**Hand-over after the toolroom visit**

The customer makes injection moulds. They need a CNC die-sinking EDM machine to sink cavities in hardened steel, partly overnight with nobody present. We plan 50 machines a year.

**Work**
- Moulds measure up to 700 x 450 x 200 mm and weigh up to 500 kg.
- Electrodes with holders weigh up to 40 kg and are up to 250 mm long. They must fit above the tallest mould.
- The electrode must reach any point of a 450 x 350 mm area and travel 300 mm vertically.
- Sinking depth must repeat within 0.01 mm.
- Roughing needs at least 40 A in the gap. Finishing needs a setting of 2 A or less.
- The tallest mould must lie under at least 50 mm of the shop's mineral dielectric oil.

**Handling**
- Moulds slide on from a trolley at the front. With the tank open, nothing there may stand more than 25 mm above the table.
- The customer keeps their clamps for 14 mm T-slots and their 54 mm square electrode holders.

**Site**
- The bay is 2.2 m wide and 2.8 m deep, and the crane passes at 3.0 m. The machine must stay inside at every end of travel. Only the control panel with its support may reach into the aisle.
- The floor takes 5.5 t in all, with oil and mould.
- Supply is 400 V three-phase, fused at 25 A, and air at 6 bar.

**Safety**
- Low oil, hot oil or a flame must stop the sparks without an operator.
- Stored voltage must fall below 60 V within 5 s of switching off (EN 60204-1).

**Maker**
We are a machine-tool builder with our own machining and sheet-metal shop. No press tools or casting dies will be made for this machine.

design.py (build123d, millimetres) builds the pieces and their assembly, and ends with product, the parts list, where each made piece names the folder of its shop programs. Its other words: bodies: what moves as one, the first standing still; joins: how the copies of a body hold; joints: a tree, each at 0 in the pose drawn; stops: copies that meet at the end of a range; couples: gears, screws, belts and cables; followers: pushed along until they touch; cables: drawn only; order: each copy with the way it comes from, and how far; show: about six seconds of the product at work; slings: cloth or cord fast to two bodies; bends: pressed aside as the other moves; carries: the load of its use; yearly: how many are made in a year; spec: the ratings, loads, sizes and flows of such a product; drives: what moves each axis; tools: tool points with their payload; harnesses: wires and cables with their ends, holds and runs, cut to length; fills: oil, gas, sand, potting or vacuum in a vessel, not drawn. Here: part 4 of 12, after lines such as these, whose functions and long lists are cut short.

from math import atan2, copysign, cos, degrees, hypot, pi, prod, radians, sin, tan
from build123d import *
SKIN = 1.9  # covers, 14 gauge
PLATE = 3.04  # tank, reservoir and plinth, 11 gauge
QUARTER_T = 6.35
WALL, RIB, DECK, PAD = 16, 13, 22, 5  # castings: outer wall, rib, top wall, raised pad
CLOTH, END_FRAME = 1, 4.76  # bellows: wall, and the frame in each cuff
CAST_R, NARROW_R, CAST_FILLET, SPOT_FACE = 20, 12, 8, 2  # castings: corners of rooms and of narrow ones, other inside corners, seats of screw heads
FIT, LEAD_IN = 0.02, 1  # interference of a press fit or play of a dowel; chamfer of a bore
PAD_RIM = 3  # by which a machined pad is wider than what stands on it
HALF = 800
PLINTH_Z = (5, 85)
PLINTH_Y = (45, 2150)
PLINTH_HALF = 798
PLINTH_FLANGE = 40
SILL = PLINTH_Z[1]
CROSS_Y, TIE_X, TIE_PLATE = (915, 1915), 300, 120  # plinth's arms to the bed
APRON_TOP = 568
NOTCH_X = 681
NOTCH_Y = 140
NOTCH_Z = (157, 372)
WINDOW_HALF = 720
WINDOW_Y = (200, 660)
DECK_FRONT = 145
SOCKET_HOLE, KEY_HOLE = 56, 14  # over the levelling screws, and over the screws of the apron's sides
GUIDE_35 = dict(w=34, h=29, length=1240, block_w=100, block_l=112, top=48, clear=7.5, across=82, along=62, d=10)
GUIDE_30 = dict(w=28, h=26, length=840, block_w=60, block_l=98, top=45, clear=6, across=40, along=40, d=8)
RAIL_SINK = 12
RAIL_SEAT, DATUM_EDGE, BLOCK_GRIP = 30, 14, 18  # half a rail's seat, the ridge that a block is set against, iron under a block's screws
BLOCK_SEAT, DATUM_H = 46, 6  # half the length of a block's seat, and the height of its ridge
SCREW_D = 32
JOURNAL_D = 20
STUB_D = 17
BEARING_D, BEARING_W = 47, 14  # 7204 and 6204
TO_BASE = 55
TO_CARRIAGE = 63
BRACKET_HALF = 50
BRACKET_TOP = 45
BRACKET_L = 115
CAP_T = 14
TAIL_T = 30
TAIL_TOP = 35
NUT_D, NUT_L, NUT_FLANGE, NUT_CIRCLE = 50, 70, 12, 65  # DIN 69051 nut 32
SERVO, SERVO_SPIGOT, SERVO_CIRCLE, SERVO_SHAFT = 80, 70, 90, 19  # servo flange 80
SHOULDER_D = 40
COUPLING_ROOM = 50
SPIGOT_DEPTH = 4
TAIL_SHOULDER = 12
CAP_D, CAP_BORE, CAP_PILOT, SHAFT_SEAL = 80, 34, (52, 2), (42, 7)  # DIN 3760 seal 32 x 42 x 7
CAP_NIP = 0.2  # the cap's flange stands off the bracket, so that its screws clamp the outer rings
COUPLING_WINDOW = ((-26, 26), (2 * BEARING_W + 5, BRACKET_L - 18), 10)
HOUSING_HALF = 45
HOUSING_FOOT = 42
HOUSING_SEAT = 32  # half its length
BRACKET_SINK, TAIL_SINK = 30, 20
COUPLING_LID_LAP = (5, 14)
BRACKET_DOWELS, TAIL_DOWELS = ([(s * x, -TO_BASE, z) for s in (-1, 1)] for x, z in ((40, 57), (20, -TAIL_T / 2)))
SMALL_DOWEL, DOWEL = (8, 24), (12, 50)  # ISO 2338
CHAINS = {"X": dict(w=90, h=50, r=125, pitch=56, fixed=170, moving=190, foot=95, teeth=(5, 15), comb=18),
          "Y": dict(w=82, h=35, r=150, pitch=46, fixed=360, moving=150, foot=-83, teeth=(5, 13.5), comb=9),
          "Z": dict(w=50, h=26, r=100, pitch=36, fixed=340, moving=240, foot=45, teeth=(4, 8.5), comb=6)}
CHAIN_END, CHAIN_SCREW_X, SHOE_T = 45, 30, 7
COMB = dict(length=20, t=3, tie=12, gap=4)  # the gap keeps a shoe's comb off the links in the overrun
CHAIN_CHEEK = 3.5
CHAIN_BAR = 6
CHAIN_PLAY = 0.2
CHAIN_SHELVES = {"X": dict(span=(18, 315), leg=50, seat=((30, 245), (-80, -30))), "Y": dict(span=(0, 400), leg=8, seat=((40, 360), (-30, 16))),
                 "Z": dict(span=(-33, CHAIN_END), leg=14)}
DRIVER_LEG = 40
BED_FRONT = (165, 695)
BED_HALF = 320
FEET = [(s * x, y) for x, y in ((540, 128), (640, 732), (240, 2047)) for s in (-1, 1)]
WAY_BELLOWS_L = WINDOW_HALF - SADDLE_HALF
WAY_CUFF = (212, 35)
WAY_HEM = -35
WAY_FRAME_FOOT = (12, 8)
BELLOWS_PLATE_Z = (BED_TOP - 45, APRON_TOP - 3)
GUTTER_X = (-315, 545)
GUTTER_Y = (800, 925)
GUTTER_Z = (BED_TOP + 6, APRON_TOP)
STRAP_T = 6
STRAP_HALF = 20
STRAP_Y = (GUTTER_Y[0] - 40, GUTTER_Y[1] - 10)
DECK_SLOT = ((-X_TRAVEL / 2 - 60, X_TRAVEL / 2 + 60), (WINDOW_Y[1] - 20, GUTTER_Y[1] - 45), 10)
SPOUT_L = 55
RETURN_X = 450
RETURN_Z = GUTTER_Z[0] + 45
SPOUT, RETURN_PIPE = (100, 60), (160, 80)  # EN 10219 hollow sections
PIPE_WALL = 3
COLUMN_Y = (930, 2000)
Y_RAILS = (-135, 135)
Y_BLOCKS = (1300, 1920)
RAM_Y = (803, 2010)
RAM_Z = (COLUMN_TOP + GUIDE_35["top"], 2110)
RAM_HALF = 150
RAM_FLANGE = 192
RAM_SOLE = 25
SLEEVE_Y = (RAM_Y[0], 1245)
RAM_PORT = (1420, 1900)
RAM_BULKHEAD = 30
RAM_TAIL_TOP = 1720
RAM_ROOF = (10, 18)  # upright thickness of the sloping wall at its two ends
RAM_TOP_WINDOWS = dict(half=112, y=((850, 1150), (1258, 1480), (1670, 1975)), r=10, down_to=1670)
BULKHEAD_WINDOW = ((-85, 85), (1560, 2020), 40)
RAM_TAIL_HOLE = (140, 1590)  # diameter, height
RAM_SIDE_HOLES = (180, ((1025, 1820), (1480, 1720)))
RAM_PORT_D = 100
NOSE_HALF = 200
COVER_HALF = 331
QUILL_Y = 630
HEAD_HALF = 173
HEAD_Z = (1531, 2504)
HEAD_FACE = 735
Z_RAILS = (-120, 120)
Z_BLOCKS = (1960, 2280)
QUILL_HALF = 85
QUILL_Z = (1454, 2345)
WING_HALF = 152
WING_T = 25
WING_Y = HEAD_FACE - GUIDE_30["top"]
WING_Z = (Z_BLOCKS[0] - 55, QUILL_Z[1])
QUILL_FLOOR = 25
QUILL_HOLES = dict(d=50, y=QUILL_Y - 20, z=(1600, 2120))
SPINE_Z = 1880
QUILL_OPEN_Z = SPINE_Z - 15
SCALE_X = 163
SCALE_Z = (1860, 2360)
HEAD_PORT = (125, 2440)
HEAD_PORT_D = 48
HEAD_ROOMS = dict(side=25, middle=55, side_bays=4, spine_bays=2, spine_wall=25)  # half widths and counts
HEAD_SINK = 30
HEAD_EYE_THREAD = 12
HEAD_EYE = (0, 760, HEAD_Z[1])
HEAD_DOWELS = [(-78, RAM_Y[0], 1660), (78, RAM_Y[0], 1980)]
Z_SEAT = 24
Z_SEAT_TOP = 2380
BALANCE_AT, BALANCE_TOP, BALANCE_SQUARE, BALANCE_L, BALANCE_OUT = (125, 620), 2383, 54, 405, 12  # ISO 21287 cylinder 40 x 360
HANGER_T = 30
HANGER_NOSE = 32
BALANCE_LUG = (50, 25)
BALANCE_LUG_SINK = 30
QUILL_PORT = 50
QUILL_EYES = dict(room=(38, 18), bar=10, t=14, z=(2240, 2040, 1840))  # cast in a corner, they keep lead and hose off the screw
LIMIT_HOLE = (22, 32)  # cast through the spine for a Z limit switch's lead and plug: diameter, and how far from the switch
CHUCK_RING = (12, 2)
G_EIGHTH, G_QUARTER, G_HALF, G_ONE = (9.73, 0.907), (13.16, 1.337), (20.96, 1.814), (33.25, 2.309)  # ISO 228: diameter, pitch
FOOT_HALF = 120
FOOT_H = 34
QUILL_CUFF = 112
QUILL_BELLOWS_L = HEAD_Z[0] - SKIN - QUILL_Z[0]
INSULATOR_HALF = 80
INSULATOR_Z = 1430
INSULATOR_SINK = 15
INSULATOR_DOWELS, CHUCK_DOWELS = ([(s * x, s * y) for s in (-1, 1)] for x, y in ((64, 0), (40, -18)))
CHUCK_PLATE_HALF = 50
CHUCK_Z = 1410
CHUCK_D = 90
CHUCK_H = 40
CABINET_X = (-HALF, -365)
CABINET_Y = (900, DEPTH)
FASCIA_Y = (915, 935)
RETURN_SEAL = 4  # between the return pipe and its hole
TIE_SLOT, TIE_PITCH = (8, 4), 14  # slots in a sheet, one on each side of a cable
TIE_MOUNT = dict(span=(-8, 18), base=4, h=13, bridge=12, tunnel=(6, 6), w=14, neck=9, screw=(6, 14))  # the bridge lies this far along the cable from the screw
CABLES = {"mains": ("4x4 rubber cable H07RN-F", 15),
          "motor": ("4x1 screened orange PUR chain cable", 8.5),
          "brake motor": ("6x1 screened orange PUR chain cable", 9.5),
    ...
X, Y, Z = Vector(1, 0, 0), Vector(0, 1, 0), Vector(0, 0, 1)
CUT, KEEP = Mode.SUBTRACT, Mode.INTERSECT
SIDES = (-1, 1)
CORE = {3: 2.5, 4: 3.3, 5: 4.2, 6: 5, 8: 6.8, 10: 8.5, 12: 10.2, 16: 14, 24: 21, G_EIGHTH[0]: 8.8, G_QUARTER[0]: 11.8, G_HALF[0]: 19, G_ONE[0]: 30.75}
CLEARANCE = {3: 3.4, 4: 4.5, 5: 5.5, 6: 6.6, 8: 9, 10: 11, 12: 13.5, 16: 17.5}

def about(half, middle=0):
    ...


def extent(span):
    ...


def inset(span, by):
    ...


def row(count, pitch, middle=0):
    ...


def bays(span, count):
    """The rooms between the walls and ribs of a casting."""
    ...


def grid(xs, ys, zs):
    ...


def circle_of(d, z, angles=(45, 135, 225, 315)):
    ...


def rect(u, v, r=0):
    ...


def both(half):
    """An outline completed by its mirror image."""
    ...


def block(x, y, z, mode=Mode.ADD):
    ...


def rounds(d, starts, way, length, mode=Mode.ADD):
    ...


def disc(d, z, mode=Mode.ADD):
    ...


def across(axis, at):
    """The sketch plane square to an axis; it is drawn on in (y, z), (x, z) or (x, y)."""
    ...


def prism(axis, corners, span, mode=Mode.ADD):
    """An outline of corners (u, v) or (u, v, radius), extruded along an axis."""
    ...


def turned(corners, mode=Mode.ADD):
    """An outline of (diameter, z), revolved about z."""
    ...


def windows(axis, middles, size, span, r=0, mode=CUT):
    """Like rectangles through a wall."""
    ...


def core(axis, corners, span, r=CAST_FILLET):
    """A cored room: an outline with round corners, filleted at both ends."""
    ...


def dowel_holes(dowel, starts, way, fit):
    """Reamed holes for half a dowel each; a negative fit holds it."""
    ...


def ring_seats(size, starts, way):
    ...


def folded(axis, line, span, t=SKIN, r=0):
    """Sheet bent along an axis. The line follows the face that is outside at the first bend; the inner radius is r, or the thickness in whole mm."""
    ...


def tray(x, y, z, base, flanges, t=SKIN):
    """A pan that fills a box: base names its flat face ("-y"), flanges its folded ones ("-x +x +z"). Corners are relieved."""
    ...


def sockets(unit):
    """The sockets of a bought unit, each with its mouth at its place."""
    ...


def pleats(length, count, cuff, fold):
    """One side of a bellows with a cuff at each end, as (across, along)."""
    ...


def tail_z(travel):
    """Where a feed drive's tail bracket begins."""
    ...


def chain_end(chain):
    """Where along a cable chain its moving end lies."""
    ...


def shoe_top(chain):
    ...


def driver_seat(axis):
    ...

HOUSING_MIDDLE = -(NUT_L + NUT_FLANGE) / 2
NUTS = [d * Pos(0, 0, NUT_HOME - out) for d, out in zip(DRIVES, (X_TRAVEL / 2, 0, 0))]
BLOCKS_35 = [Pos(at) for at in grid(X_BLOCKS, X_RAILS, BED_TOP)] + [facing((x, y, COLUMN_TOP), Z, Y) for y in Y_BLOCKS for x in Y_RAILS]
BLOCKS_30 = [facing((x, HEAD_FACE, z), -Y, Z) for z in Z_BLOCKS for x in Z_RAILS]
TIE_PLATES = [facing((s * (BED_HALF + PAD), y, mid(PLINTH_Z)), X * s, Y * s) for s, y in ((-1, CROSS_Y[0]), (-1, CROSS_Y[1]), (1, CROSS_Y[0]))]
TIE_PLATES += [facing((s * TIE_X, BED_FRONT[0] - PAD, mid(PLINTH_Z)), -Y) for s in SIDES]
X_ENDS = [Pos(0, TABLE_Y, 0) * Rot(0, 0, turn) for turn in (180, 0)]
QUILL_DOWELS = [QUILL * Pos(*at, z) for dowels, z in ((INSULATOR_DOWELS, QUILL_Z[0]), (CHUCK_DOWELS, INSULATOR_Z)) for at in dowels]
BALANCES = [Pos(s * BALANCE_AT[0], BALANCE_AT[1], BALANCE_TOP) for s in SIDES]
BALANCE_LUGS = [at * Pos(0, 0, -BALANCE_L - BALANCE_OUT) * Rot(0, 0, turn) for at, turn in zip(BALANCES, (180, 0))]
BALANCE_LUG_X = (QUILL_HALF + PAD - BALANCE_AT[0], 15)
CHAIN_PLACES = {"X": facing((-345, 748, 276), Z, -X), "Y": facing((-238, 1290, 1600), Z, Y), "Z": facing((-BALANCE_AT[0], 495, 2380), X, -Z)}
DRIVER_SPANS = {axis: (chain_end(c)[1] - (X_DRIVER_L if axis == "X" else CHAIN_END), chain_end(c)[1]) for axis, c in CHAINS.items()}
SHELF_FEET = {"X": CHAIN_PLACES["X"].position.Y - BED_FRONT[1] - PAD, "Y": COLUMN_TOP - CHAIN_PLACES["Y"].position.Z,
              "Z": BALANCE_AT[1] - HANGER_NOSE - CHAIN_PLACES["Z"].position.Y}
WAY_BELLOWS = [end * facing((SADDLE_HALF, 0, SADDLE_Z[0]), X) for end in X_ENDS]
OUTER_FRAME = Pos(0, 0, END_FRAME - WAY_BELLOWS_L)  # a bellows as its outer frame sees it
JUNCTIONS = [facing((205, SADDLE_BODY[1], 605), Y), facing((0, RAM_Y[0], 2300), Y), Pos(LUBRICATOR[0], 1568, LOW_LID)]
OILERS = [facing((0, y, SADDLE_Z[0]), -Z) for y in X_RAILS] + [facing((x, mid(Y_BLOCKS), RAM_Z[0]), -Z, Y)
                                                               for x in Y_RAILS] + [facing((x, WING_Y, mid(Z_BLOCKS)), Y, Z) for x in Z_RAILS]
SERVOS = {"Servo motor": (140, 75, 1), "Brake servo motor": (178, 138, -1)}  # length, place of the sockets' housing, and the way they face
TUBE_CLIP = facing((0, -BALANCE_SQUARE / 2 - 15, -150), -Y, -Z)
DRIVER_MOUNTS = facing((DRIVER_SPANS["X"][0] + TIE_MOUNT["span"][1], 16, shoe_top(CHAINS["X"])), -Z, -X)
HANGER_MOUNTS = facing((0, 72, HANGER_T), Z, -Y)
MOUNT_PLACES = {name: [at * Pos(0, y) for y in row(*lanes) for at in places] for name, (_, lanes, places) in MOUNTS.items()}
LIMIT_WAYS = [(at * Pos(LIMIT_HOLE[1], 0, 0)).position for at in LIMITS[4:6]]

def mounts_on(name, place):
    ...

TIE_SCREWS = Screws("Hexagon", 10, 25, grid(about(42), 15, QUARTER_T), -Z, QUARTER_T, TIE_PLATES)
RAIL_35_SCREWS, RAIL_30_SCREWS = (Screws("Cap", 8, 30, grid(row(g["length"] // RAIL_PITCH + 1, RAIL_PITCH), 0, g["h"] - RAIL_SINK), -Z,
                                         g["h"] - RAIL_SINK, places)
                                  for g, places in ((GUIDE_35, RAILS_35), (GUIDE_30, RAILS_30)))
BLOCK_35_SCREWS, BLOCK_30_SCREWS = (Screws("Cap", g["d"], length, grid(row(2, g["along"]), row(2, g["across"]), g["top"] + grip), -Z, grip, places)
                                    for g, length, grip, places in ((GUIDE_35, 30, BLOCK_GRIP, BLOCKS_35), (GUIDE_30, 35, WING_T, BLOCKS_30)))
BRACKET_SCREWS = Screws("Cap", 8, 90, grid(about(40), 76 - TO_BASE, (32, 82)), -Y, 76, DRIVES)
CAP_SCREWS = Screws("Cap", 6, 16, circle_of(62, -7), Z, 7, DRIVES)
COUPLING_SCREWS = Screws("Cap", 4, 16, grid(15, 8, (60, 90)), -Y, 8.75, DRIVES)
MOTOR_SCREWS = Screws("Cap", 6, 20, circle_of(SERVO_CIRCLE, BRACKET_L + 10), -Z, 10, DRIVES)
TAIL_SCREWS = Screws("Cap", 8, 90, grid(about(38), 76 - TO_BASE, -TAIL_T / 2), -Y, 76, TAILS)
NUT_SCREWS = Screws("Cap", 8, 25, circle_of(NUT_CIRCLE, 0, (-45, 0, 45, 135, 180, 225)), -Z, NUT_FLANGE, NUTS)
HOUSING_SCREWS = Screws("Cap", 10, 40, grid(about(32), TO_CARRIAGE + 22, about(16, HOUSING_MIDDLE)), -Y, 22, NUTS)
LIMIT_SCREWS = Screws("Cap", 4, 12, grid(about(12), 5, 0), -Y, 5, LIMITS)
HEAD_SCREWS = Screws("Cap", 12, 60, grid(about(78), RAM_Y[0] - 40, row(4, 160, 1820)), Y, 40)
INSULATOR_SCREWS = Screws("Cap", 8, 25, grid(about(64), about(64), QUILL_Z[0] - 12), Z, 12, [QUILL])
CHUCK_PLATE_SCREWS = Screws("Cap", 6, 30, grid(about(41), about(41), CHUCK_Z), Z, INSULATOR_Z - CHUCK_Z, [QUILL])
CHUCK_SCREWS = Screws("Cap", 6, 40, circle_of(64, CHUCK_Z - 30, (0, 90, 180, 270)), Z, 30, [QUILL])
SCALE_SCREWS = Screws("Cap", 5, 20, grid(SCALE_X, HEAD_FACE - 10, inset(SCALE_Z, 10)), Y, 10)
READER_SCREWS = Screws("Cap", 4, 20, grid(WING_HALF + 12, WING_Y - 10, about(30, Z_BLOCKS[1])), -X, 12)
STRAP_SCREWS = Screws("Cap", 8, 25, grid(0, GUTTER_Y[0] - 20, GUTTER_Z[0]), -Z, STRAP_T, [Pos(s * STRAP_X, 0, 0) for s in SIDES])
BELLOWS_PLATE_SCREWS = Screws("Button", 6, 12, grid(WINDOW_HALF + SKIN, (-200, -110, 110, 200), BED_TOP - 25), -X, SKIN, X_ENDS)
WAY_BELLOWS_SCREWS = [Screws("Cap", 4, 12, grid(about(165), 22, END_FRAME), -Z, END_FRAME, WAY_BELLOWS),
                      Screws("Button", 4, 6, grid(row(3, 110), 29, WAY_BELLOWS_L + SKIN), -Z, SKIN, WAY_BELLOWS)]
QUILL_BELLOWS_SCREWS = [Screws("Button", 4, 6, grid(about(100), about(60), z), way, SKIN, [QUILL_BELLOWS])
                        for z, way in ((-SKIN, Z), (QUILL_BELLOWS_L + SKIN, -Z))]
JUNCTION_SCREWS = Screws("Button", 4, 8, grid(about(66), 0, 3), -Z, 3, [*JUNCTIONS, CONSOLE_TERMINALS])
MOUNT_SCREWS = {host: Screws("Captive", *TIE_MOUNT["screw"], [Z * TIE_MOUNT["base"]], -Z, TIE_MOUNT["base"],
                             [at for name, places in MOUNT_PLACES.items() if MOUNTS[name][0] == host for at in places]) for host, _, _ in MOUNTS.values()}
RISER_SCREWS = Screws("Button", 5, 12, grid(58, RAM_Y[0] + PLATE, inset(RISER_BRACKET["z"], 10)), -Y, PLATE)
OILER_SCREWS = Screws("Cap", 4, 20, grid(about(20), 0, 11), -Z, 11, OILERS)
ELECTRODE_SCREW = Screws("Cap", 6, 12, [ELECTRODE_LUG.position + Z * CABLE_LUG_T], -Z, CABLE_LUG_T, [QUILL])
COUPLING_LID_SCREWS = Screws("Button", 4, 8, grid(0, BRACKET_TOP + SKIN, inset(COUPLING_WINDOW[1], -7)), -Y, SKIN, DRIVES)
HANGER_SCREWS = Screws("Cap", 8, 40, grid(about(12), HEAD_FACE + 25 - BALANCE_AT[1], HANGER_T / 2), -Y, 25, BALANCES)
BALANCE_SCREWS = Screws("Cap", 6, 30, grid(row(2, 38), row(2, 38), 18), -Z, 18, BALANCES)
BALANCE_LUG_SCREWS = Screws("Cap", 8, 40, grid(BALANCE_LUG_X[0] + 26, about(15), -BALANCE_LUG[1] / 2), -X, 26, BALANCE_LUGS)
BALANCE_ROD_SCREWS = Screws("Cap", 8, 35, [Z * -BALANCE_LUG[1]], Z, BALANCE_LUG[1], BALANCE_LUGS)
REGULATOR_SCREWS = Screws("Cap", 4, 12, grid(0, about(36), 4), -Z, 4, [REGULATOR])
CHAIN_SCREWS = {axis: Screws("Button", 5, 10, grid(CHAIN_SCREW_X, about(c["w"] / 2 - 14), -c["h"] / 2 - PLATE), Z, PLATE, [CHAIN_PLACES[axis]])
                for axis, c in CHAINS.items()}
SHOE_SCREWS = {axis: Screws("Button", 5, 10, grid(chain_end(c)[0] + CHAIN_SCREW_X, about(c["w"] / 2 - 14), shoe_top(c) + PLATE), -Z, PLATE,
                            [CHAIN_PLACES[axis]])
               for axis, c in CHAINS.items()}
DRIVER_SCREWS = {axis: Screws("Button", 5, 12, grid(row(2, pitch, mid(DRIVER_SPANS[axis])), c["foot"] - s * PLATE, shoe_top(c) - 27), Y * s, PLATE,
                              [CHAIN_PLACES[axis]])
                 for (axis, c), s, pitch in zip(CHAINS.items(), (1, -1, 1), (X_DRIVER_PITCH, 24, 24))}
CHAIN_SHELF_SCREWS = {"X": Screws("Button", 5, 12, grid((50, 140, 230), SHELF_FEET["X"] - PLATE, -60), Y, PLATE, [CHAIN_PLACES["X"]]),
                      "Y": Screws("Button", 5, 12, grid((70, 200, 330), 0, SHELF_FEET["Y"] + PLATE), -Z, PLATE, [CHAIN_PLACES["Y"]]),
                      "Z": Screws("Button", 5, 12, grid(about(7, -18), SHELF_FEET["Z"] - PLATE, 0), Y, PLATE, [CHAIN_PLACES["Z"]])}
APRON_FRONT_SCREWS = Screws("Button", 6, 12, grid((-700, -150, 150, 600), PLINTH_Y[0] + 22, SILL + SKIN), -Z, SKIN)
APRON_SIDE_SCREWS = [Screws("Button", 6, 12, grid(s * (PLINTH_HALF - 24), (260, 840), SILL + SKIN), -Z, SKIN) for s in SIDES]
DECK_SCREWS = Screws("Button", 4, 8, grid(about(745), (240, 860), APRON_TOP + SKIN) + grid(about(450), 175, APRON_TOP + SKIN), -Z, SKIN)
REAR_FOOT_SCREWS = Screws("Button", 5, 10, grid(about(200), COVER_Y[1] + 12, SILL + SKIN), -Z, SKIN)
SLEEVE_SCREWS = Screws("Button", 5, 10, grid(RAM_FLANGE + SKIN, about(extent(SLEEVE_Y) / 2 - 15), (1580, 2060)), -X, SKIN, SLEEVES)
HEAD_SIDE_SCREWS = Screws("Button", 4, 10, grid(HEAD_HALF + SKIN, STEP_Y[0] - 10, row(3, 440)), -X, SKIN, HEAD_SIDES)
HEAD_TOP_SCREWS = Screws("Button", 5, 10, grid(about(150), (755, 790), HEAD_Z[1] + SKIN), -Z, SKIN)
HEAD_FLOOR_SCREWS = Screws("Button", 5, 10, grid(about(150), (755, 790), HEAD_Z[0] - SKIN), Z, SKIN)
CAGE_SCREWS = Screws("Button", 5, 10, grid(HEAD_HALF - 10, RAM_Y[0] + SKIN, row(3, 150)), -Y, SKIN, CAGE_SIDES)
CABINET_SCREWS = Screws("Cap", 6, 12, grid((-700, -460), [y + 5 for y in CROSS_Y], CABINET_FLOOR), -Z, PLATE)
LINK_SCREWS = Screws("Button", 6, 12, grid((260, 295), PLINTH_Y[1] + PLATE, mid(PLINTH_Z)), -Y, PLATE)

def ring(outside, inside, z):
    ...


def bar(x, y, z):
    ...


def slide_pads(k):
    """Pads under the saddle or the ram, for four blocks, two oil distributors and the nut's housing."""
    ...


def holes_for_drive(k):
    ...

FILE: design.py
def ram_casting():
    under, sole, edge = RAM_Z[0] + PAD, RAM_Z[0] + RAM_SOLE, NOSE_HALF - 1
    inner, datum = about(RAM_HALF - WALL), Y_RAILS[1] - GUIDE_35["block_w"] / 2
    with BuildPart() as p:
        prism(X, [(RAM_Y[0], under), (RAM_Y[1], under), (RAM_Y[1], RAM_TAIL_TOP, CAST_R), (SLEEVE_Y[1], RAM_Z[1]), (RAM_Y[0], RAM_Z[1])], about(RAM_HALF))
        prism(Y, both([(edge, under), (edge, sole, 5), (RAM_HALF, sole, CAST_FILLET), (RAM_HALF, sole + CAST_R)]), RAM_Y)
        # the front end, which runs out over the wiper, with its flange and bulkhead
        block(about(edge), SLEEVE_Y, (RAM_Z[0], HEAD_Z[0] - 3))
        for y in inset(SLEEVE_Y, RAM_BULKHEAD / 2):
            block(about(RAM_FLANGE), about(RAM_BULKHEAD / 2, y), RAM_Z)
        for s in SIDES:
            prism(Y, rect(sorted((s * RAM_HALF, s * (NOSE_HALF - RIB))), (sole, HEAD_Z[0] + CAST_R), CAST_FILLET), inset(SLEEVE_Y, RAM_BULKHEAD), CUT)
        core(X, rect(inset(SLEEVE_Y, RAM_BULKHEAD), (sole, RAM_Z[1] - WALL), CAST_R), inner)
        core(X, [(SLEEVE_Y[1], sole, NARROW_R), (RAM_Y[1] - WALL, sole, NARROW_R), (RAM_Y[1] - WALL, RAM_TAIL_TOP - RAM_ROOF[0], CAST_R),
                 (SLEEVE_Y[1], RAM_Z[1] - RAM_ROOF[1], CAST_R)], inner)
        slide_pads(1)
        for y in Y_BLOCKS:
            block((datum - DATUM_EDGE, datum), about(BLOCK_SEAT, y), (RAM_Z[0] - DATUM_H, under))
        with Locations(CHAIN_PLACES["Y"]):
            block(inset(chain_end(CHAINS["Y"]), -PAD), (CHAINS["Y"]["foot"] - PAD, CHAINS["Y"]["foot"]), driver_seat("Y"))
        # core windows; those on top let the key down to the screws
        for y in RAM_TOP_WINDOWS["y"]:
            prism(Z, rect(about(RAM_TOP_WINDOWS["half"]), y, RAM_TOP_WINDOWS["r"]), (RAM_TOP_WINDOWS["down_to"], RAM_Z[1]), CUT)
        prism(Y, rect(*BULKHEAD_WINDOW), (SLEEVE_Y[1] - RAM_BULKHEAD, SLEEVE_Y[1]), CUT)
        rounds(RAM_TAIL_HOLE[0], [(0, RAM_Y[1], RAM_TAIL_HOLE[1])], -Y, WALL, CUT)
        rounds(RAM_SIDE_HOLES[0], [(-RAM_HALF, *at) for at in RAM_SIDE_HOLES[1]], X, 2 * RAM_HALF, CUT)
        rounds(RAM_PORT_D, [(-RAM_HALF, *RAM_PORT)], X, 2 * RAM_HALF, CUT)  # cables
    return p.part


def make_ram():
    with BuildPart() as p:
        add(ram_casting())
        OILER_SCREWS.tap(OILERS[2:4])
        BLOCK_35_SCREWS.clear(BLOCKS_35[4:], sink=RAM_SOLE - BLOCK_GRIP)
        HOUSING_SCREWS.clear(NUTS[1:2], sink=RAM_SOLE - HOUSING_SCREWS.grip)
        for screws in (HEAD_SCREWS, SLEEVE_SCREWS, DRIVER_SCREWS["Y"]):
            screws.tap(screws.places)
        rounds(TIE_MOUNT["screw"][0], [at.position for at in MOUNT_PLACES["ram"]], -X, WALL, CUT)  # tapped through from outside
        rounds(DOWEL[0] - FIT, HEAD_DOWELS, Y, RAM_BULKHEAD, CUT)
    return p.part


def head_casting():
    face, behind, spine = HEAD_FACE + PAD, RAM_Y[0] + CAST_R, BRACKET_HALF + PAD
    with BuildPart() as p:
        block(about(HEAD_HALF), (face, RAM_Y[0]), HEAD_Z)
        prism(Z, both([(spine, QUILL_Y + TO_BASE), (spine, face, CAST_FILLET), (spine + CAST_R, face), (spine + CAST_R, RAM_Y[0])]), (SPINE_Z, HEAD_Z[1]))
        # seats of the rails, the left one with a datum edge, of the hangers and of the scale
        for x, hanger in zip(Z_RAILS, BALANCES):
            block(about(Z_SEAT, x), (HEAD_FACE, face), (HEAD_Z[0], Z_SEAT_TOP))
            block(about(BALANCE_SQUARE / 2 + 1, hanger.position.X), (HEAD_FACE, face), (Z_SEAT_TOP, BALANCE_TOP + HANGER_T))
        block((Z_RAILS[0] - Z_SEAT, Z_RAILS[0] - GUIDE_30["w"] / 2), (HEAD_FACE - 4, HEAD_FACE), (HEAD_Z[0], Z_SEAT_TOP))
        block((SCALE_X - 2 * PAD, HEAD_HALF), (HEAD_FACE, face), SCALE_Z)
        # rooms, open to the back
        for x, z in ((x, z) for x in about(HEAD_PORT[0]) for z in bays(HEAD_Z, HEAD_ROOMS["side_bays"])):
            core(Y, rect(about(HEAD_ROOMS["side"], x), z, CAST_R), (face + DECK, behind))
        core(Y, rect(about(HEAD_ROOMS["middle"]), (HEAD_Z[0] + WALL, SPINE_Z), CAST_R), (face + WALL, behind))
        for z in bays((SPINE_Z, HEAD_Z[1]), HEAD_ROOMS["spine_bays"]):
            core(Y, rect(about(spine - WALL), z, CAST_R), (QUILL_Y + TO_BASE + HEAD_ROOMS["spine_wall"], behind))
        rounds(HEAD_PORT_D, grid(about(HEAD_PORT[0]), face, HEAD_PORT[1]), Y, DECK + CAST_FILLET, CUT)  # cables
        rounds(LIMIT_HOLE[0], LIMIT_WAYS, Y, HEAD_ROOMS["spine_wall"] + CAST_R, CUT)
    return p.part


def make_head():
    with BuildPart() as p:
        add(head_casting())
        JUNCTION_SCREWS.tap(JUNCTIONS[1:2])
        HEAD_SCREWS.clear(sink=HEAD_SINK)
        HANGER_SCREWS.clear(BALANCES, sink=CAST_FILLET)
        dowel_holes(DOWEL, HEAD_DOWELS, -Y, FIT)
        holes_for_drive(2)
        for screws in (RAIL_30_SCREWS, HEAD_SIDE_SCREWS, CAGE_SCREWS, SCALE_SCREWS, HEAD_TOP_SCREWS, HEAD_FLOOR_SCREWS, REGULATOR_SCREWS, RISER_SCREWS):
            screws.tap(screws.places)
        rounds(HEAD_EYE_THREAD, [HEAD_EYE], -Z, WALL, CUT)  # tapped for an eye bolt
    return p.part


def quill_casting():
    inner, front, datum = about(QUILL_HALF - WALL), QUILL_Y - QUILL_HALF, Z_RAILS[0] + GUIDE_30["block_w"] / 2
    wing = WING_Y - WING_T - SPOT_FACE
    with BuildPart() as p:
        prism(Z, rect(about(QUILL_HALF), about(QUILL_HALF, QUILL_Y), CAST_FILLET), QUILL_Z)
        prism(Z, both([(QUILL_HALF, wing - CAST_R), (QUILL_HALF, wing, 6), (WING_HALF, wing), (WING_HALF, WING_Y)]), WING_Z)
        block((datum, -QUILL_HALF), (WING_Y, WING_Y + 2 * PAD), WING_Z)
        core(Z, rect(inner, about(QUILL_HALF - WALL, QUILL_Y), NARROW_R), (QUILL_Z[0] + QUILL_FLOOR, QUILL_Z[1] + CAST_R))
        prism(Y, rect(inner, (QUILL_OPEN_Z, QUILL_Z[1] + CAST_R), CAST_FILLET), (QUILL_Y, QUILL_Y + QUILL_HALF), CUT)  # open at the back, over the screw
        # pads for the nut's housing and its screws, the chain's driver and the lugs of the counterbalance
        block(about(HOUSING_HALF + PAD_RIM), (front - SPOT_FACE, QUILL_Y - TO_CARRIAGE), about(HOUSING_SEAT, NUTS[2].position.Z + HOUSING_MIDDLE))
        with Locations(CHAIN_PLACES["Z"]):
            block(chain_end(CHAINS["Z"]), (CHAINS["Z"]["foot"], CHAINS["Z"]["foot"] + 2 * PAD), driver_seat("Z"))
        with Locations(BALANCE_LUGS):
            block((BALANCE_LUG_X[0] - PAD, BALANCE_LUG_X[0]), about(BALANCE_LUG[0] / 2 + PAD_RIM), (-BALANCE_LUG[1] - PAD_RIM, PAD_RIM))
        (width, depth), bar, t, levels = QUILL_EYES.values()
        for z in levels:
            prism(Z, rect((inner[1] - width - bar, inner[1] + 1), (front + WALL - 1, front + WALL + depth + bar), 3), about(t / 2, z))
            prism(Z, rect((inner[1] - width, inner[1] - NARROW_R + CAST_FILLET), (front + WALL, front + WALL + depth), CAST_FILLET), about(t / 2, z), CUT)
        rounds(QUILL_HOLES["d"], grid(-QUILL_HALF, QUILL_HOLES["y"], QUILL_HOLES["z"]), X, 2 * QUILL_HALF, CUT)  # core and sling holes
        rounds(QUILL_PORT, [(0, QUILL_Y, QUILL_Z[0])], Z, QUILL_FLOOR, CUT)  # electrode lead and air
    return p.part


def make_quill():
    with BuildPart() as p:
        add(quill_casting())
        BLOCK_30_SCREWS.clear(BLOCKS_30, sink=SPOT_FACE)
        HOUSING_SCREWS.clear(NUTS[2:], sink=SPOT_FACE)
        for screws in (INSULATOR_SCREWS, READER_SCREWS, BALANCE_LUG_SCREWS, DRIVER_SCREWS["Z"]):
            screws.tap(screws.places)
        OILER_SCREWS.tap(OILERS[4:])
        dowel_holes(SMALL_DOWEL, [at.position for at in QUILL_DOWELS[:2]], Z, -FIT)
    return p.part


# Guides
def rail_section(guide, play=0):
    w, h = guide["w"] / 2 + play, guide["h"]
    waist = w - 0.175 * guide["w"]
    return both([(w, 0), (w, 0.27 * h), (waist, 0.45 * h), (waist, 0.62 * h), (w, 0.8 * h), (w, h + play)])


def make_rail(guide, screws):
    with BuildPart() as p:
        prism(X, rail_section(guide), about(guide["length"] / 2))
        screws.clear(sink=RAIL_SINK)
    return p.part


def make_guide_block(guide, screws):
    length = about(guide["block_l"] / 2)
    with BuildPart() as p:
        block(length, about(min(guide["w"], guide["block_w"] / 2)), (guide["clear"], guide["top"] - 2))
        block(inset(length, 15), about(guide["block_w"] / 2), (guide["top"] - 18, guide["top"]))
        prism(X, rail_section(guide, 0.04), length, CUT)
        screws.tap()
    return p.part

# Feed drives
def make_motor_bracket():
    pilot, floor, seat, room = CAP_PILOT[0], CAP_PILOT[1] + 0.5, 2 * BEARING_W, COUPLING_WINDOW[1][0]
    with BuildPart() as p:
        block(about(BRACKET_HALF), (-TO_BASE, BRACKET_TOP), (0, BRACKET_L))
        # recess for the cap, seat of two 7204, shoulder, room for the coupling, recess of servo flange 80
        turned([(0, 0), (pilot, 0), (pilot, floor), (BEARING_D + LEAD_IN, floor), (BEARING_D, floor + LEAD_IN / 2), (BEARING_D, seat),
                (SHOULDER_D, seat), (SHOULDER_D, room), (COUPLING_ROOM, room),
                (COUPLING_ROOM, BRACKET_L - SPIGOT_DEPTH), (SERVO_SPIGOT, BRACKET_L - SPIGOT_DEPTH), (SERVO_SPIGOT, BRACKET_L - LEAD_IN / 2),
                (SERVO_SPIGOT + LEAD_IN, BRACKET_L), (0, BRACKET_L)], CUT)
        prism(Y, rect(*COUPLING_WINDOW), (0, BRACKET_TOP), CUT)  # window for lock nut and coupling
        BRACKET_SCREWS.clear(sink=BRACKET_SINK)
        for screws in (CAP_SCREWS, MOTOR_SCREWS, COUPLING_LID_SCREWS):
            screws.tap()
        dowel_holes(SMALL_DOWEL, BRACKET_DOWELS, Y, FIT)
    return p.part


def make_coupling_lid():
    with BuildPart() as p:
        prism(Y, rect(inset(COUPLING_WINDOW[0], -COUPLING_LID_LAP[0]), inset(COUPLING_WINDOW[1], -COUPLING_LID_LAP[1]), 5),
              (BRACKET_TOP, BRACKET_TOP + SKIN))
        COUPLING_LID_SCREWS.clear()
    return p.part


def bearing_cap_section():
    (pilot, rise), seat, floor = CAP_PILOT, SHAFT_SEAL[0], -SHAFT_SEAL[1] - 2
    return [(CAP_BORE, -CAP_T), (CAP_D - 2, -CAP_T), (CAP_D, 1 - CAP_T), (CAP_D, -CAP_NIP), (pilot - 0.06, -CAP_NIP), (pilot - 0.06, rise),
            (BEARING_D + 1, rise), (BEARING_D + 1, 0),
            (seat + 1, 0), (seat, -LEAD_IN), (seat, floor), (CAP_BORE, floor)]


def make_bearing_cap():
    with BuildPart() as p:
        turned(bearing_cap_section())
        CAP_SCREWS.clear(sink=7)
    return p.part


def make_shaft_seal():
    d, width = SHAFT_SEAL
    with BuildPart() as p:
        turned([(SCREW_D + 1, 0), (d, 0), (d, width), (d - 3, width), (d - 3, 2), (SCREW_D + 4, 2), (SCREW_D + 4, width - 1),
                (SCREW_D + 1, width - 1), (SCREW_D, width - 2)])
    return p.part


def make_tail_bracket():
    seat = BEARING_D - FIT
    with BuildPart() as p:
        block(about(BRACKET_HALF), (-TO_BASE, TAIL_TOP), (-TAIL_T, 0))
        # seat of the 6204; its lock nut stretches the screw against this shoulder
        turned([(0, -TAIL_T), (seat + 2 * LEAD_IN, -TAIL_T), (seat, LEAD_IN - TAIL_T), (seat, -TAIL_SHOULDER), (SHOULDER_D, -TAIL_SHOULDER),
                (SHOULDER_D, 0), (0, 0)], CUT)
        TAIL_SCREWS.clear(sink=TAIL_SINK)
        dowel_holes(SMALL_DOWEL, TAIL_DOWELS, Y, FIT)
    return p.part


def make_nut_housing():
    with BuildPart() as p:
        block(about(HOUSING_HALF), (-HOUSING_FOOT, TO_CARRIAGE), (-NUT_L, -NUT_FLANGE))
        turned([(0, -NUT_L), (NUT_D, -NUT_L), (NUT_D, -NUT_FLANGE - LEAD_IN), (NUT_D + 2 * LEAD_IN, -NUT_FLANGE), (0, -NUT_FLANGE)], CUT)  # DIN 69051 nut 32
        NUT_SCREWS.tap()
        HOUSING_SCREWS.tap()
    return p.part


def make_ball_screw(travel):
    end = tail_z(travel)
    with BuildPart() as p:
        disc(SCREW_D, (end - 11, 0))
        disc(JOURNAL_D, (end - 40, 44))
        disc(STUB_D, (44, 72))
    return p.part


def make_ball_nut():
    with BuildPart() as p:
        disc(80, (-NUT_FLANGE, 0))
        block(about(40), about(31), (-NUT_FLANGE, 0), KEEP)
        disc(NUT_D - 0.04, (-NUT_L, 0))
        disc(SCREW_D + 0.1, (-NUT_L, 0), CUT)
        NUT_SCREWS.clear()
    return p.part


def make_lock_nut(outside, d, height):
    with BuildPart() as p:
        add(ring(outside, d, (0, height)))
        windows(Z, [c[:2] for c in circle_of(outside, 0, (0, 90, 180, 270))], (4, 4), (0, height))
    return p.part


def make_coupling():
    with BuildPart() as p:
        turned([(STUB_D, 50), (44, 50), (44, 70), (36, 70), (36, 82), (44, 82), (44, 102), (SERVO_SHAFT, 102), (SERVO_SHAFT, 76), (STUB_D, 76)])
        windows(X, [(0, 60), (0, 92)], (1.5, 20), (0, 22))  # slits of the clamping hubs
        COUPLING_SCREWS.clear(sink=14)
        COUPLING_SCREWS.tap()
    return p.part


def make_servo(unit):
    face, (length, plugs) = BRACKET_L, SERVOS[unit][:2]
    with BuildPart() as p:
        prism(Z, rect(about(SERVO / 2), about(SERVO / 2), 4), (face, face + length - 25))
        windows(Z, [c[:2] for c in circle_of(SERVO_CIRCLE + 8, 0)], (20, 20), (face + 10, face + length), 5)
        disc(70, (face + 10, face + length))  # encoder
        disc(SERVO_SPIGOT - 0.04, (face - 3, face))
        windows(Y, [(0, face + plugs)], (50, 20), (30, SERVO / 2 + 20), 3, Mode.ADD)
        sockets(unit)
        disc(SERVO_SHAFT + 0.1, (face - 3, face + 60), CUT)
        MOTOR_SCREWS.clear()
    return p.part


def make_servo_shaft():
    with BuildPart() as p:
        disc(SERVO_SHAFT, (BRACKET_L - 35, BRACKET_L + 60))
    return p.part


def make_limit_switch():
    with BuildPart() as p:
        prism(Y, rect(about(20), about(13), 3), (0, 11))
        LIMIT_SCREWS.clear(sink=6)
    return p.part


def make_linear_scale():
    with BuildPart() as p:
        block(about(9, SCALE_X), (HEAD_FACE - 10, HEAD_FACE), SCALE_Z)
        block(about(9, SCALE_X), (HEAD_FACE - 32, HEAD_FACE), inset(SCALE_Z, 20))
        SCALE_SCREWS.clear()
    return p.part


def make_scale_reader():
    with BuildPart() as p:
        block((WING_HALF, SCALE_X + 8), (WING_Y - 18, HEAD_FACE - 33), about(36, Z_BLOCKS[1]))
        READER_SCREWS.clear(sink=10)
    return p.part


# Counterbalance: two air cylinders hang from the head and pull the quill up; each stands about the middle of its upper end
def make_balance_hanger():
    with BuildPart() as p:
        block(about(BALANCE_SQUARE / 2), (-HANGER_NOSE, HEAD_FACE - BALANCE_AT[1]), (0, HANGER_T))
        BALANCE_SCREWS.clear(sink=HANGER_T)
        HANGER_SCREWS.tap()
        CHAIN_SHELF_SCREWS["Z"].tap([BALANCES[0].inverse() * CHAIN_PLACES["Z"]])
        MOUNT_SCREWS["Balance hanger"].tap(mounts_on("hangers", HANGER_MOUNTS))
    return p.part


def make_balance_cylinder():
    half = BALANCE_SQUARE / 2
    with BuildPart() as p:
        prism(Z, rect(about(half), about(half), 6), (-BALANCE_L, 0))
        windows(Z, [(x, y) for x in about(half) for y in about(7)], (8, 5), (-BALANCE_L, 0))  # sensor grooves
        rounds(13, [(0, -half, 10 - BALANCE_L)], -Y, 22)  # elbow on the rod's side
        rounds(12, [(0, -half - 15, 10 - BALANCE_L)], Z, 22)
        rounds(11, [(0, -half, -10)], -Y, 4)  # silencer on the other
        with Locations(TUBE_CLIP):  # clip on the front face, above the elbow
            block(about(5), about(10), (-15, 6))
            rounds(CABLES["air"][1], [X * -5], X, 10, CUT)
        sockets("Balance cylinder")
        disc(12.1, (-BALANCE_L, -15), CUT)
        BALANCE_SCREWS.tap()
    return p.part


def make_balance_rod():
    with BuildPart() as p:
        disc(12, (0, BALANCE_L - 10))
        windows(Z, [(0, y) for y in about(6)], (12, 2), (0, 6))  # spanner flats
        BALANCE_ROD_SCREWS.tap()
    return p.part


def make_balance_lug():
    with BuildPart() as p:
        block(BALANCE_LUG_X, about(BALANCE_LUG[0] / 2), (-BALANCE_LUG[1], 0))
        BALANCE_LUG_SCREWS.clear(sink=BALANCE_LUG_SINK)
        BALANCE_ROD_SCREWS.clear()
    return p.part


def make_balance_regulator():
    with BuildPart() as p:
        prism(Z, rect(about(20), about(43), 4), (0, 4))
        prism(Z, rect(about(25), about(25), 5), (0, 45))
        turned([(0, 45), (46, 45), (34, 75), (12, 75), (12, 82), (36, 82), (36, 98, 3), (0, 98)])  # bonnet and knob
        rounds(10, [(0, 25, 30)], Y, 20)
        rounds(40, [(0, 45, 30)], Y, 15)  # gauge
        sockets("Balance regulator")
        REGULATOR_SCREWS.clear()
    return p.part


# Cable chains, each with the shelf that its fixed run lies on and the driver that tows it
def chain_pins(chain):
    """The hinge pins as (x, z), evenly spaced along the fixed run, the bend and the moving run."""
    r, fixed, first = chain["r"], chain["fixed"], CHAIN_END - 10
    length = fixed + pi * r + chain["moving"] - 2 * first
    count = int(length / chain["pitch"])
    pins = []
    for s in row(count + 1, length / count, first + length / 2):
        turn = min(max(s - fixed, 0) / r, pi)
        pins.append(Vector(min(s, fixed) + r * sin(turn) - max(s - fixed - pi * r, 0), r - r * cos(turn)))
    return pins


def comb(chain, root, z, half=None):
    """The teeth before a chain's mouth."""
    count, pitch = chain["teeth"]
    block((root - COMB["length"], root), about(half or count * pitch / 2 + COMB["t"]), z)
    windows(Z, [(root - COMB["tie"], y) for y in row(count + 1, pitch)], (TIE_SLOT[0], 3), z)


def make_chain(axis):
    chain = CHAINS[axis]
    if axis == "Z":
        chain = {**chain, "fixed": chain["moving"], "moving": chain["fixed"]}
    pins, half, h, top = chain_pins(chain), chain["w"] / 2, chain["h"], 2 * chain["r"]
    links = [Location((a + b) / 2, degrees(atan2((b - a).Y, (b - a).X))) for a, b in zip(pins, pins[1:])]
    with BuildPart() as p:
        for k, s in ((k, s) for k in (0, 1) for s in SIDES):  # outer and inner cheeks
            with BuildSketch(across(Y, s * (half - k * CHAIN_CHEEK))):
                with Locations(links[k::2]):
                    SlotCenterToCenter((pins[1] - pins[0]).length, h - k)
            extrude(amount=CHAIN_CHEEK, dir=Y * -s)
        with BuildSketch(across(Y, 1 - half)):  # cross bars
            with Locations(links), GridLocations(0, h - CHAIN_BAR, 1, 2):
                Rectangle(14, CHAIN_BAR - 2)
        extrude(amount=2 * half - 2, dir=Y)
        for x, z in (((0, CHAIN_END), 0), (chain_end(chain), top)):  # end links
            block(x, about(half), about(h / 2, z))
            block(x, about(half - 2 * CHAIN_CHEEK), about(h / 2 - CHAIN_BAR, z), CUT)
        comb(chain, 0, (-chain["comb"] - COMB["t"], -chain["comb"]))
        CHAIN_SCREWS[axis].tap()
    return p.part


def make_chain_shoe(axis):
    chain = CHAINS[axis]
    inside, top = chain["w"] / 2 + CHAIN_PLAY, shoe_top(chain)
    with BuildPart() as p:
        prism(X, both([(inside, top - SHOE_T), (inside, top - chain["h"]), (inside + 3, top - chain["h"]), (inside + 3, top, 2)]),
              chain_end(chain))
        if axis != "X":  # there tie mounts on the driver take its place
            mouth, level = chain_end(chain)[0], 2 * chain["r"] + chain["comb"]
            for s in SIDES:
                block((mouth - COMB["gap"] - COMB["length"], mouth), (s * inside, s * (inside + 3)), (level, top - 2))
            comb(chain, mouth - COMB["gap"], (level, level + COMB["t"]), inside)
        SHOE_SCREWS[axis].tap()
    return p.part


def make_chain_driver(axis):
    chain = CHAINS[axis]
    foot, top = chain["foot"], shoe_top(chain) + PLATE
    with BuildPart() as p:
        folded(X, [(-copysign(chain["w"] / 2, foot), top), (foot, top), (foot, top - DRIVER_LEG)], DRIVER_SPANS[axis], PLATE)
        SHOE_SCREWS[axis].clear()
        DRIVER_SCREWS[axis].clear()
        if axis == "X":
            block(about(CHAIN_END / 2, chain_end(chain)[1]), about(4 * PLATE, foot), (top - DRIVER_LEG, top), CUT)  # clears the bellows
            MOUNT_SCREWS["X chain driver"].tap(mounts_on("x driver", DRIVER_MOUNTS))
    return p.part


def make_chain_shelf(axis):
    half, top, foot, leg = CHAINS[axis]["w"] / 2 + 2, -CHAINS[axis]["h"] / 2, SHELF_FEET[axis], CHAIN_SHELVES[axis]["leg"]
    line = {"X": [(-half, top), (foot, top), (foot, top - leg)],
            "Y": [(-half, top), (half + leg, top), (half + leg, foot), (-half + 5, foot)],
            "Z": [(-half, top - PLATE), (foot, top - PLATE), (foot, leg)]}[axis]
    with BuildPart() as p:
        folded(X, line, CHAIN_SHELVES[axis]["span"], PLATE)
        CHAIN_SCREWS[axis].clear()
        CHAIN_SHELF_SCREWS[axis].clear()
    return p.part


# Foot of the quill, about its axis
def make_quill_tray():
    bottom = QUILL_Z[0] - SKIN
    with BuildPart() as p:
        tray(about(FOOT_HALF), about(FOOT_HALF), (bottom, bottom + FOOT_H), "-z", "-x +x -y +y")
        disc(QUILL_PORT, (bottom, QUILL_Z[0]), CUT)
        INSULATOR_SCREWS.clear()
        rounds(CLEARANCE[SMALL_DOWEL[0]], [(*at, bottom) for at in INSULATOR_DOWELS], Z, SKIN, CUT)
        QUILL_BELLOWS_SCREWS[0].clear([Pos(0, 0, QUILL_Z[0])])
    return p.part


def make_insulator():
    z = (INSULATOR_Z, QUILL_Z[0] - SKIN)
    with BuildPart() as p:
        block(about(INSULATOR_HALF), about(INSULATOR_HALF), z)
        disc(QUILL_PORT, z, CUT)  # electrode lead and air
        INSULATOR_SCREWS.clear(sink=INSULATOR_SINK)
        CHUCK_PLATE_SCREWS.tap()
        for dowels, face, way in ((CHUCK_DOWELS, z[0], Z), (INSULATOR_DOWELS, z[1], -Z)):
            dowel_holes(SMALL_DOWEL, [(*at, face) for at in dowels], way, FIT)
    return p.part


def make_chuck_plate():
    with BuildPart() as p:
        prism(Z, rect(about(CHUCK_PLATE_HALF), about(CHUCK_PLATE_HALF), 3), (CHUCK_Z, INSULATOR_Z))
        # ISO 228 G1/8 port for the release air, its seal, and the electrode lead's screw
        disc(CORE[G_EIGHTH[0]], (CHUCK_Z, INSULATOR_Z), CUT)
        disc(G_EIGHTH[0], (INSULATOR_Z - 9, INSULATOR_Z), CUT)
        ring_seats(CHUCK_RING, [Z * CHUCK_Z], Z)
        ELECTRODE_SCREW.tap()
        dowel_holes(SMALL_DOWEL, [(*at, INSULATOR_Z) for at in CHUCK_DOWELS], -Z, -FIT)
        CHUCK_PLATE_SCREWS.clear()
        CHUCK_SCREWS.tap()
    return p.part


def make_chuck():
    face = CHUCK_Z - CHUCK_H
    with BuildPart() as p:
        turned([(6, CHUCK_Z), (CHUCK_D, CHUCK_Z), (CHUCK_D, face + 16), (CHUCK_D - 3, face + 15), (CHUCK_D, face + 14), (CHUCK_D, face + 2),
                (CHUCK_D - 4, face), (22, face), (22, face + 30), (6, face + 30)])
        windows(Z, [c[:2] for c in circle_of(62, 0)], (13, 13), (face - 6, face), 2, Mode.ADD)  # seats of the 54 mm holder
        CHUCK_SCREWS.clear(sink=10)
    return p.part


def make_quill_bellows():
    with BuildPart() as p:
        for half, mode in ((QUILL_CUFF + CLOTH, Mode.ADD), (QUILL_CUFF, CUT)):
            side = both(pleats(QUILL_BELLOWS_L, 13, half, half - 20))
            with BuildPart(mode=mode):
                prism(Y, side, about(FOOT_HALF))
                prism(X, side, about(FOOT_HALF), KEEP)
    return p.part


def make_quill_bellows_frame():
    with BuildPart() as p:
        block(about(QUILL_CUFF), about(QUILL_CUFF), (0, END_FRAME))
        prism(Z, rect(about(QUILL_HALF + 4), about(QUILL_HALF + 4), 8), (0, END_FRAME), CUT)
        QUILL_BELLOWS_SCREWS[0].tap()
    return p.part


def make_way_bellows():
    half, top = WAY_CUFF
    with BuildPart() as p:
        for wall, mode in ((CLOTH, Mode.ADD), (0, CUT)):
            roof, side = (pleats(WAY_BELLOWS_L, 22, cuff + wall, cuff + wall + 14) for cuff in (top, half))
            with BuildPart(mode=mode):
                prism(X, [(WAY_HEM, WAY_BELLOWS_L), (WAY_HEM, 0), *roof], about(2 * half))
                prism(Y, both(side), about(2 * top), KEEP)
    return p.part


def make_way_bellows_frame():
    (half, top), (foot, drop) = WAY_CUFF, WAY_FRAME_FOOT
    with BuildPart() as p:
        prism(Z, both([(half - foot, 3, 3), (half - foot, -drop), (half, -drop), (half, top)]), (0, END_FRAME))
        WAY_BELLOWS_SCREWS[0].clear()
        WAY_BELLOWS_SCREWS[1].tap([OUTER_FRAME])
    return p.part


def make_bellows_plate():
    with BuildPart() as p:
        block((WINDOW_HALF, WINDOW_HALF + SKIN), about(extent(WINDOW_Y) / 2), BELLOWS_PLATE_Z)
        BELLOWS_PLATE_SCREWS.clear()
        WAY_BELLOWS_SCREWS[1].clear([X_ENDS[1].inverse() * WAY_BELLOWS[1]])
    return p.part


# Plinth
def plinth_channel(axis, web, inward, span, web_span):
    """A channel whose web runs on past its flanges, to meet the next one."""
    lip = web + inward * PLINTH_FLANGE
    folded(axis, [(lip, PLINTH_Z[0]), (web, PLINTH_Z[0]), (web, SILL), (lip, SILL)], span, PLATE)
    prism(axis, rect((web, web + inward * PLATE), inset(PLINTH_Z, 8)), web_span)
    for end in ((web_span[0], span[0] - 3), (span[1] + 3, web_span[1])):
        if extent(end) > 0:
            prism(axis, rect((web, web + inward * PLATE), PLINTH_Z), end)


def make_plinth_front():
    span = about(PLINTH_HALF - PLATE)
    with BuildPart() as p:
        plinth_channel(X, PLINTH_Y[0], 1, span, span)
        APRON_FRONT_SCREWS.tap()
    return p.part


def make_plinth_rear():
    span = (PLATE - PLINTH_HALF, COVER_HALF)
    with BuildPart() as p:
        plinth_channel(X, PLINTH_Y[1], -1, span, span)
        REAR_FOOT_SCREWS.tap()
        LINK_SCREWS.tap()
    return p.part


def make_plinth_left():
    with BuildPart() as p:
        plinth_channel(Y, -PLINTH_HALF, 1, inset(PLINTH_Y, PLINTH_FLANGE), PLINTH_Y)
        APRON_SIDE_SCREWS[0].tap()
    return p.part


def make_plinth_right():
    with BuildPart() as p:
        plinth_channel(Y, PLINTH_HALF, -1, (PLINTH_Y[0] + PLINTH_FLANGE, FASCIA_Y[1]), (PLINTH_Y[0], FASCIA_Y[1]))
        APRON_SIDE_SCREWS[1].tap()
    return p.part


def plinth_arm(reach):
    """A channel from a tie plate to the inside of the plinth's web."""
    x, y = about(PLINTH_FLANGE / 2), about(extent(PLINTH_Z) / 2)
    with BuildPart() as p:
        folded(Z, [(x[1], y[0]), (x[0], y[0]), (x[0], y[1]), (x[1], y[1])], (QUARTER_T, reach - PLINTH_FLANGE), PLATE)
        block((x[0], x[0] + PLATE), inset(y, 8), (QUARTER_T, reach - PLATE))
    return p.part


def make_plinth_bearer():
    with BuildPart() as p:
        add(plinth_arm(PLINTH_HALF - BED_HALF - PAD))
        CABINET_SCREWS.tap([TIE_PLATES[0].inverse()])
    return p.part


def make_plinth_tie():
    return plinth_arm(BED_FRONT[0] - PAD - PLINTH_Y[0])


def make_tie_plate():
    with BuildPart() as p:
        prism(Z, rect(about(TIE_PLATE / 2), about(extent(PLINTH_Z) / 2), 4), (0, QUARTER_T))
        TIE_SCREWS.clear()
    return p.part


# Apron
def make_apron_front():
    with BuildPart() as p:
        folded(X, [(WINDOW_Y[0], APRON_TOP), (0, APRON_TOP), (0, SILL), (PLINTH_Y[0] + PLINTH_FLANGE, SILL)], about(HALF - SKIN))
        block((NOTCH_X, HALF), (0, SKIN), NOTCH_Z, CUT)
        rounds(SOCKET_HOLE, [(*at, APRON_TOP) for at in FEET[:2]], -Z, SKIN, CUT)
        APRON_FRONT_SCREWS.clear()
        DECK_SCREWS.tap()
    return p.part


def apron_side(s, end):
    wall, start = (s * HALF, s * (HALF - SKIN)), WINDOW_Y[0] + 1
    folded(Y, [(s * (WINDOW_HALF + 3), APRON_TOP), (s * HALF, APRON_TOP), (s * HALF, SILL), (s * (HALF - PLINTH_FLANGE), SILL)], (start, end))
    block(wall, (SKIN, start), (SILL + 5, APRON_TOP - 5))
    prism(X, [(0, SILL, 4), (start - 2, SILL), (start - 2, APRON_TOP), (0, APRON_TOP, 4)], wall)
    APRON_SIDE_SCREWS[s > 0].clear()
    rounds(KEY_HOLE, [(h.X, h.Y, APRON_TOP) for h in APRON_SIDE_SCREWS[s > 0].heads], -Z, SKIN, CUT)  # under the deck
    DECK_SCREWS.tap()


def make_apron_left():
    with BuildPart() as p:
        apron_side(-1, CABINET_Y[0] - 0.5)
    return p.part


def make_apron_right():
    with BuildPart() as p:
        apron_side(1, FASCIA_Y[1] - 0.5)
        block((NOTCH_X, HALF), (0, NOTCH_Y), NOTCH_Z, CUT)
    return p.part


def deck_half(s):
    """Each half comes out sideways from under the tank, and frees the apron's side, the bellows and what lies under them."""
    half, z, step = HALF - 6, (APRON_TOP, APRON_TOP + SKIN), CABINET_X[1] + 3
    with BuildPart() as p:
        block((s * 0.25, s * half), (DECK_FRONT, COLUMN_Y[0] - 2), z)
        block((-half, step), (CABINET_Y[0] - 1, COLUMN_Y[0]), z, CUT)
        block(about(WINDOW_HALF), WINDOW_Y, z, CUT)
        prism(Z, rect(*DECK_SLOT), z, CUT)  # spout and hoses
        for d, feet in ((SOCKET_HOLE + 12, FEET[:2]), (SOCKET_HOLE, FEET[2:4])):
            rounds(d, [(*at, APRON_TOP) for at in feet], Z, SKIN, CUT)
        DECK_SCREWS.clear()
    return p.part


def make_apron_deck():
    return deck_half(-1)


def make_service_deck():
    return deck_half(1)


# Return gutter under the tank's spout. The open drain gives 130 l/min from a full tank, and then the oil stands 62 deep in the gutter's 90
def make_gutter():
    with BuildPart() as p:
        tray(GUTTER_X, GUTTER_Y, GUTTER_Z, "-z", "-y +y")
        prism(Y, pipe_section(RETURN_PIPE, -PIPE_WALL, (RETURN_X, RETURN_Z)), (GUTTER_Y[1] - SKIN, GUTTER_Y[1]), CUT)
    return p.part


def make_gutter_end():
    return bar((0, SKIN), GUTTER_Y, GUTTER_Z)


def make_gutter_strap():
    with BuildPart() as p:
        block(about(STRAP_HALF), STRAP_Y, (GUTTER_Z[0] - STRAP_T, GUTTER_Z[0]))
        STRAP_SCREWS.clear()
    return p.part


def pipe_section(size, more=0, at=(0, 0)):
    """The outline of a hollow section, larger all round by more."""
    return rect(*(about(side / 2 + more, middle) for side, middle in zip(size, at)), 2 * PIPE_WALL + more)


def box_pipe(size):
    with BuildPart() as p:
        prism(Z, pipe_section(size), (0, SPOUT_L))
        prism(Z, pipe_section(size, -PIPE_WALL), (0, SPOUT_L), CUT)
    return p.part


def make_spout():
    return box_pipe(SPOUT)


def make_return_pipe():
    return box_pipe(RETURN_PIPE)


def make_return_pipe_seal():
    with BuildPart() as p:
        for lip, z in ((1.5, (-2, 0)), (0, (0, PLATE)), (4, (PLATE, PLATE + 3))):
            prism(Z, pipe_section(RETURN_PIPE, RETURN_SEAL + lip), z)
        prism(Z, pipe_section(RETURN_PIPE, -0.8), (-2, PLATE + 3), CUT)
    return p.part
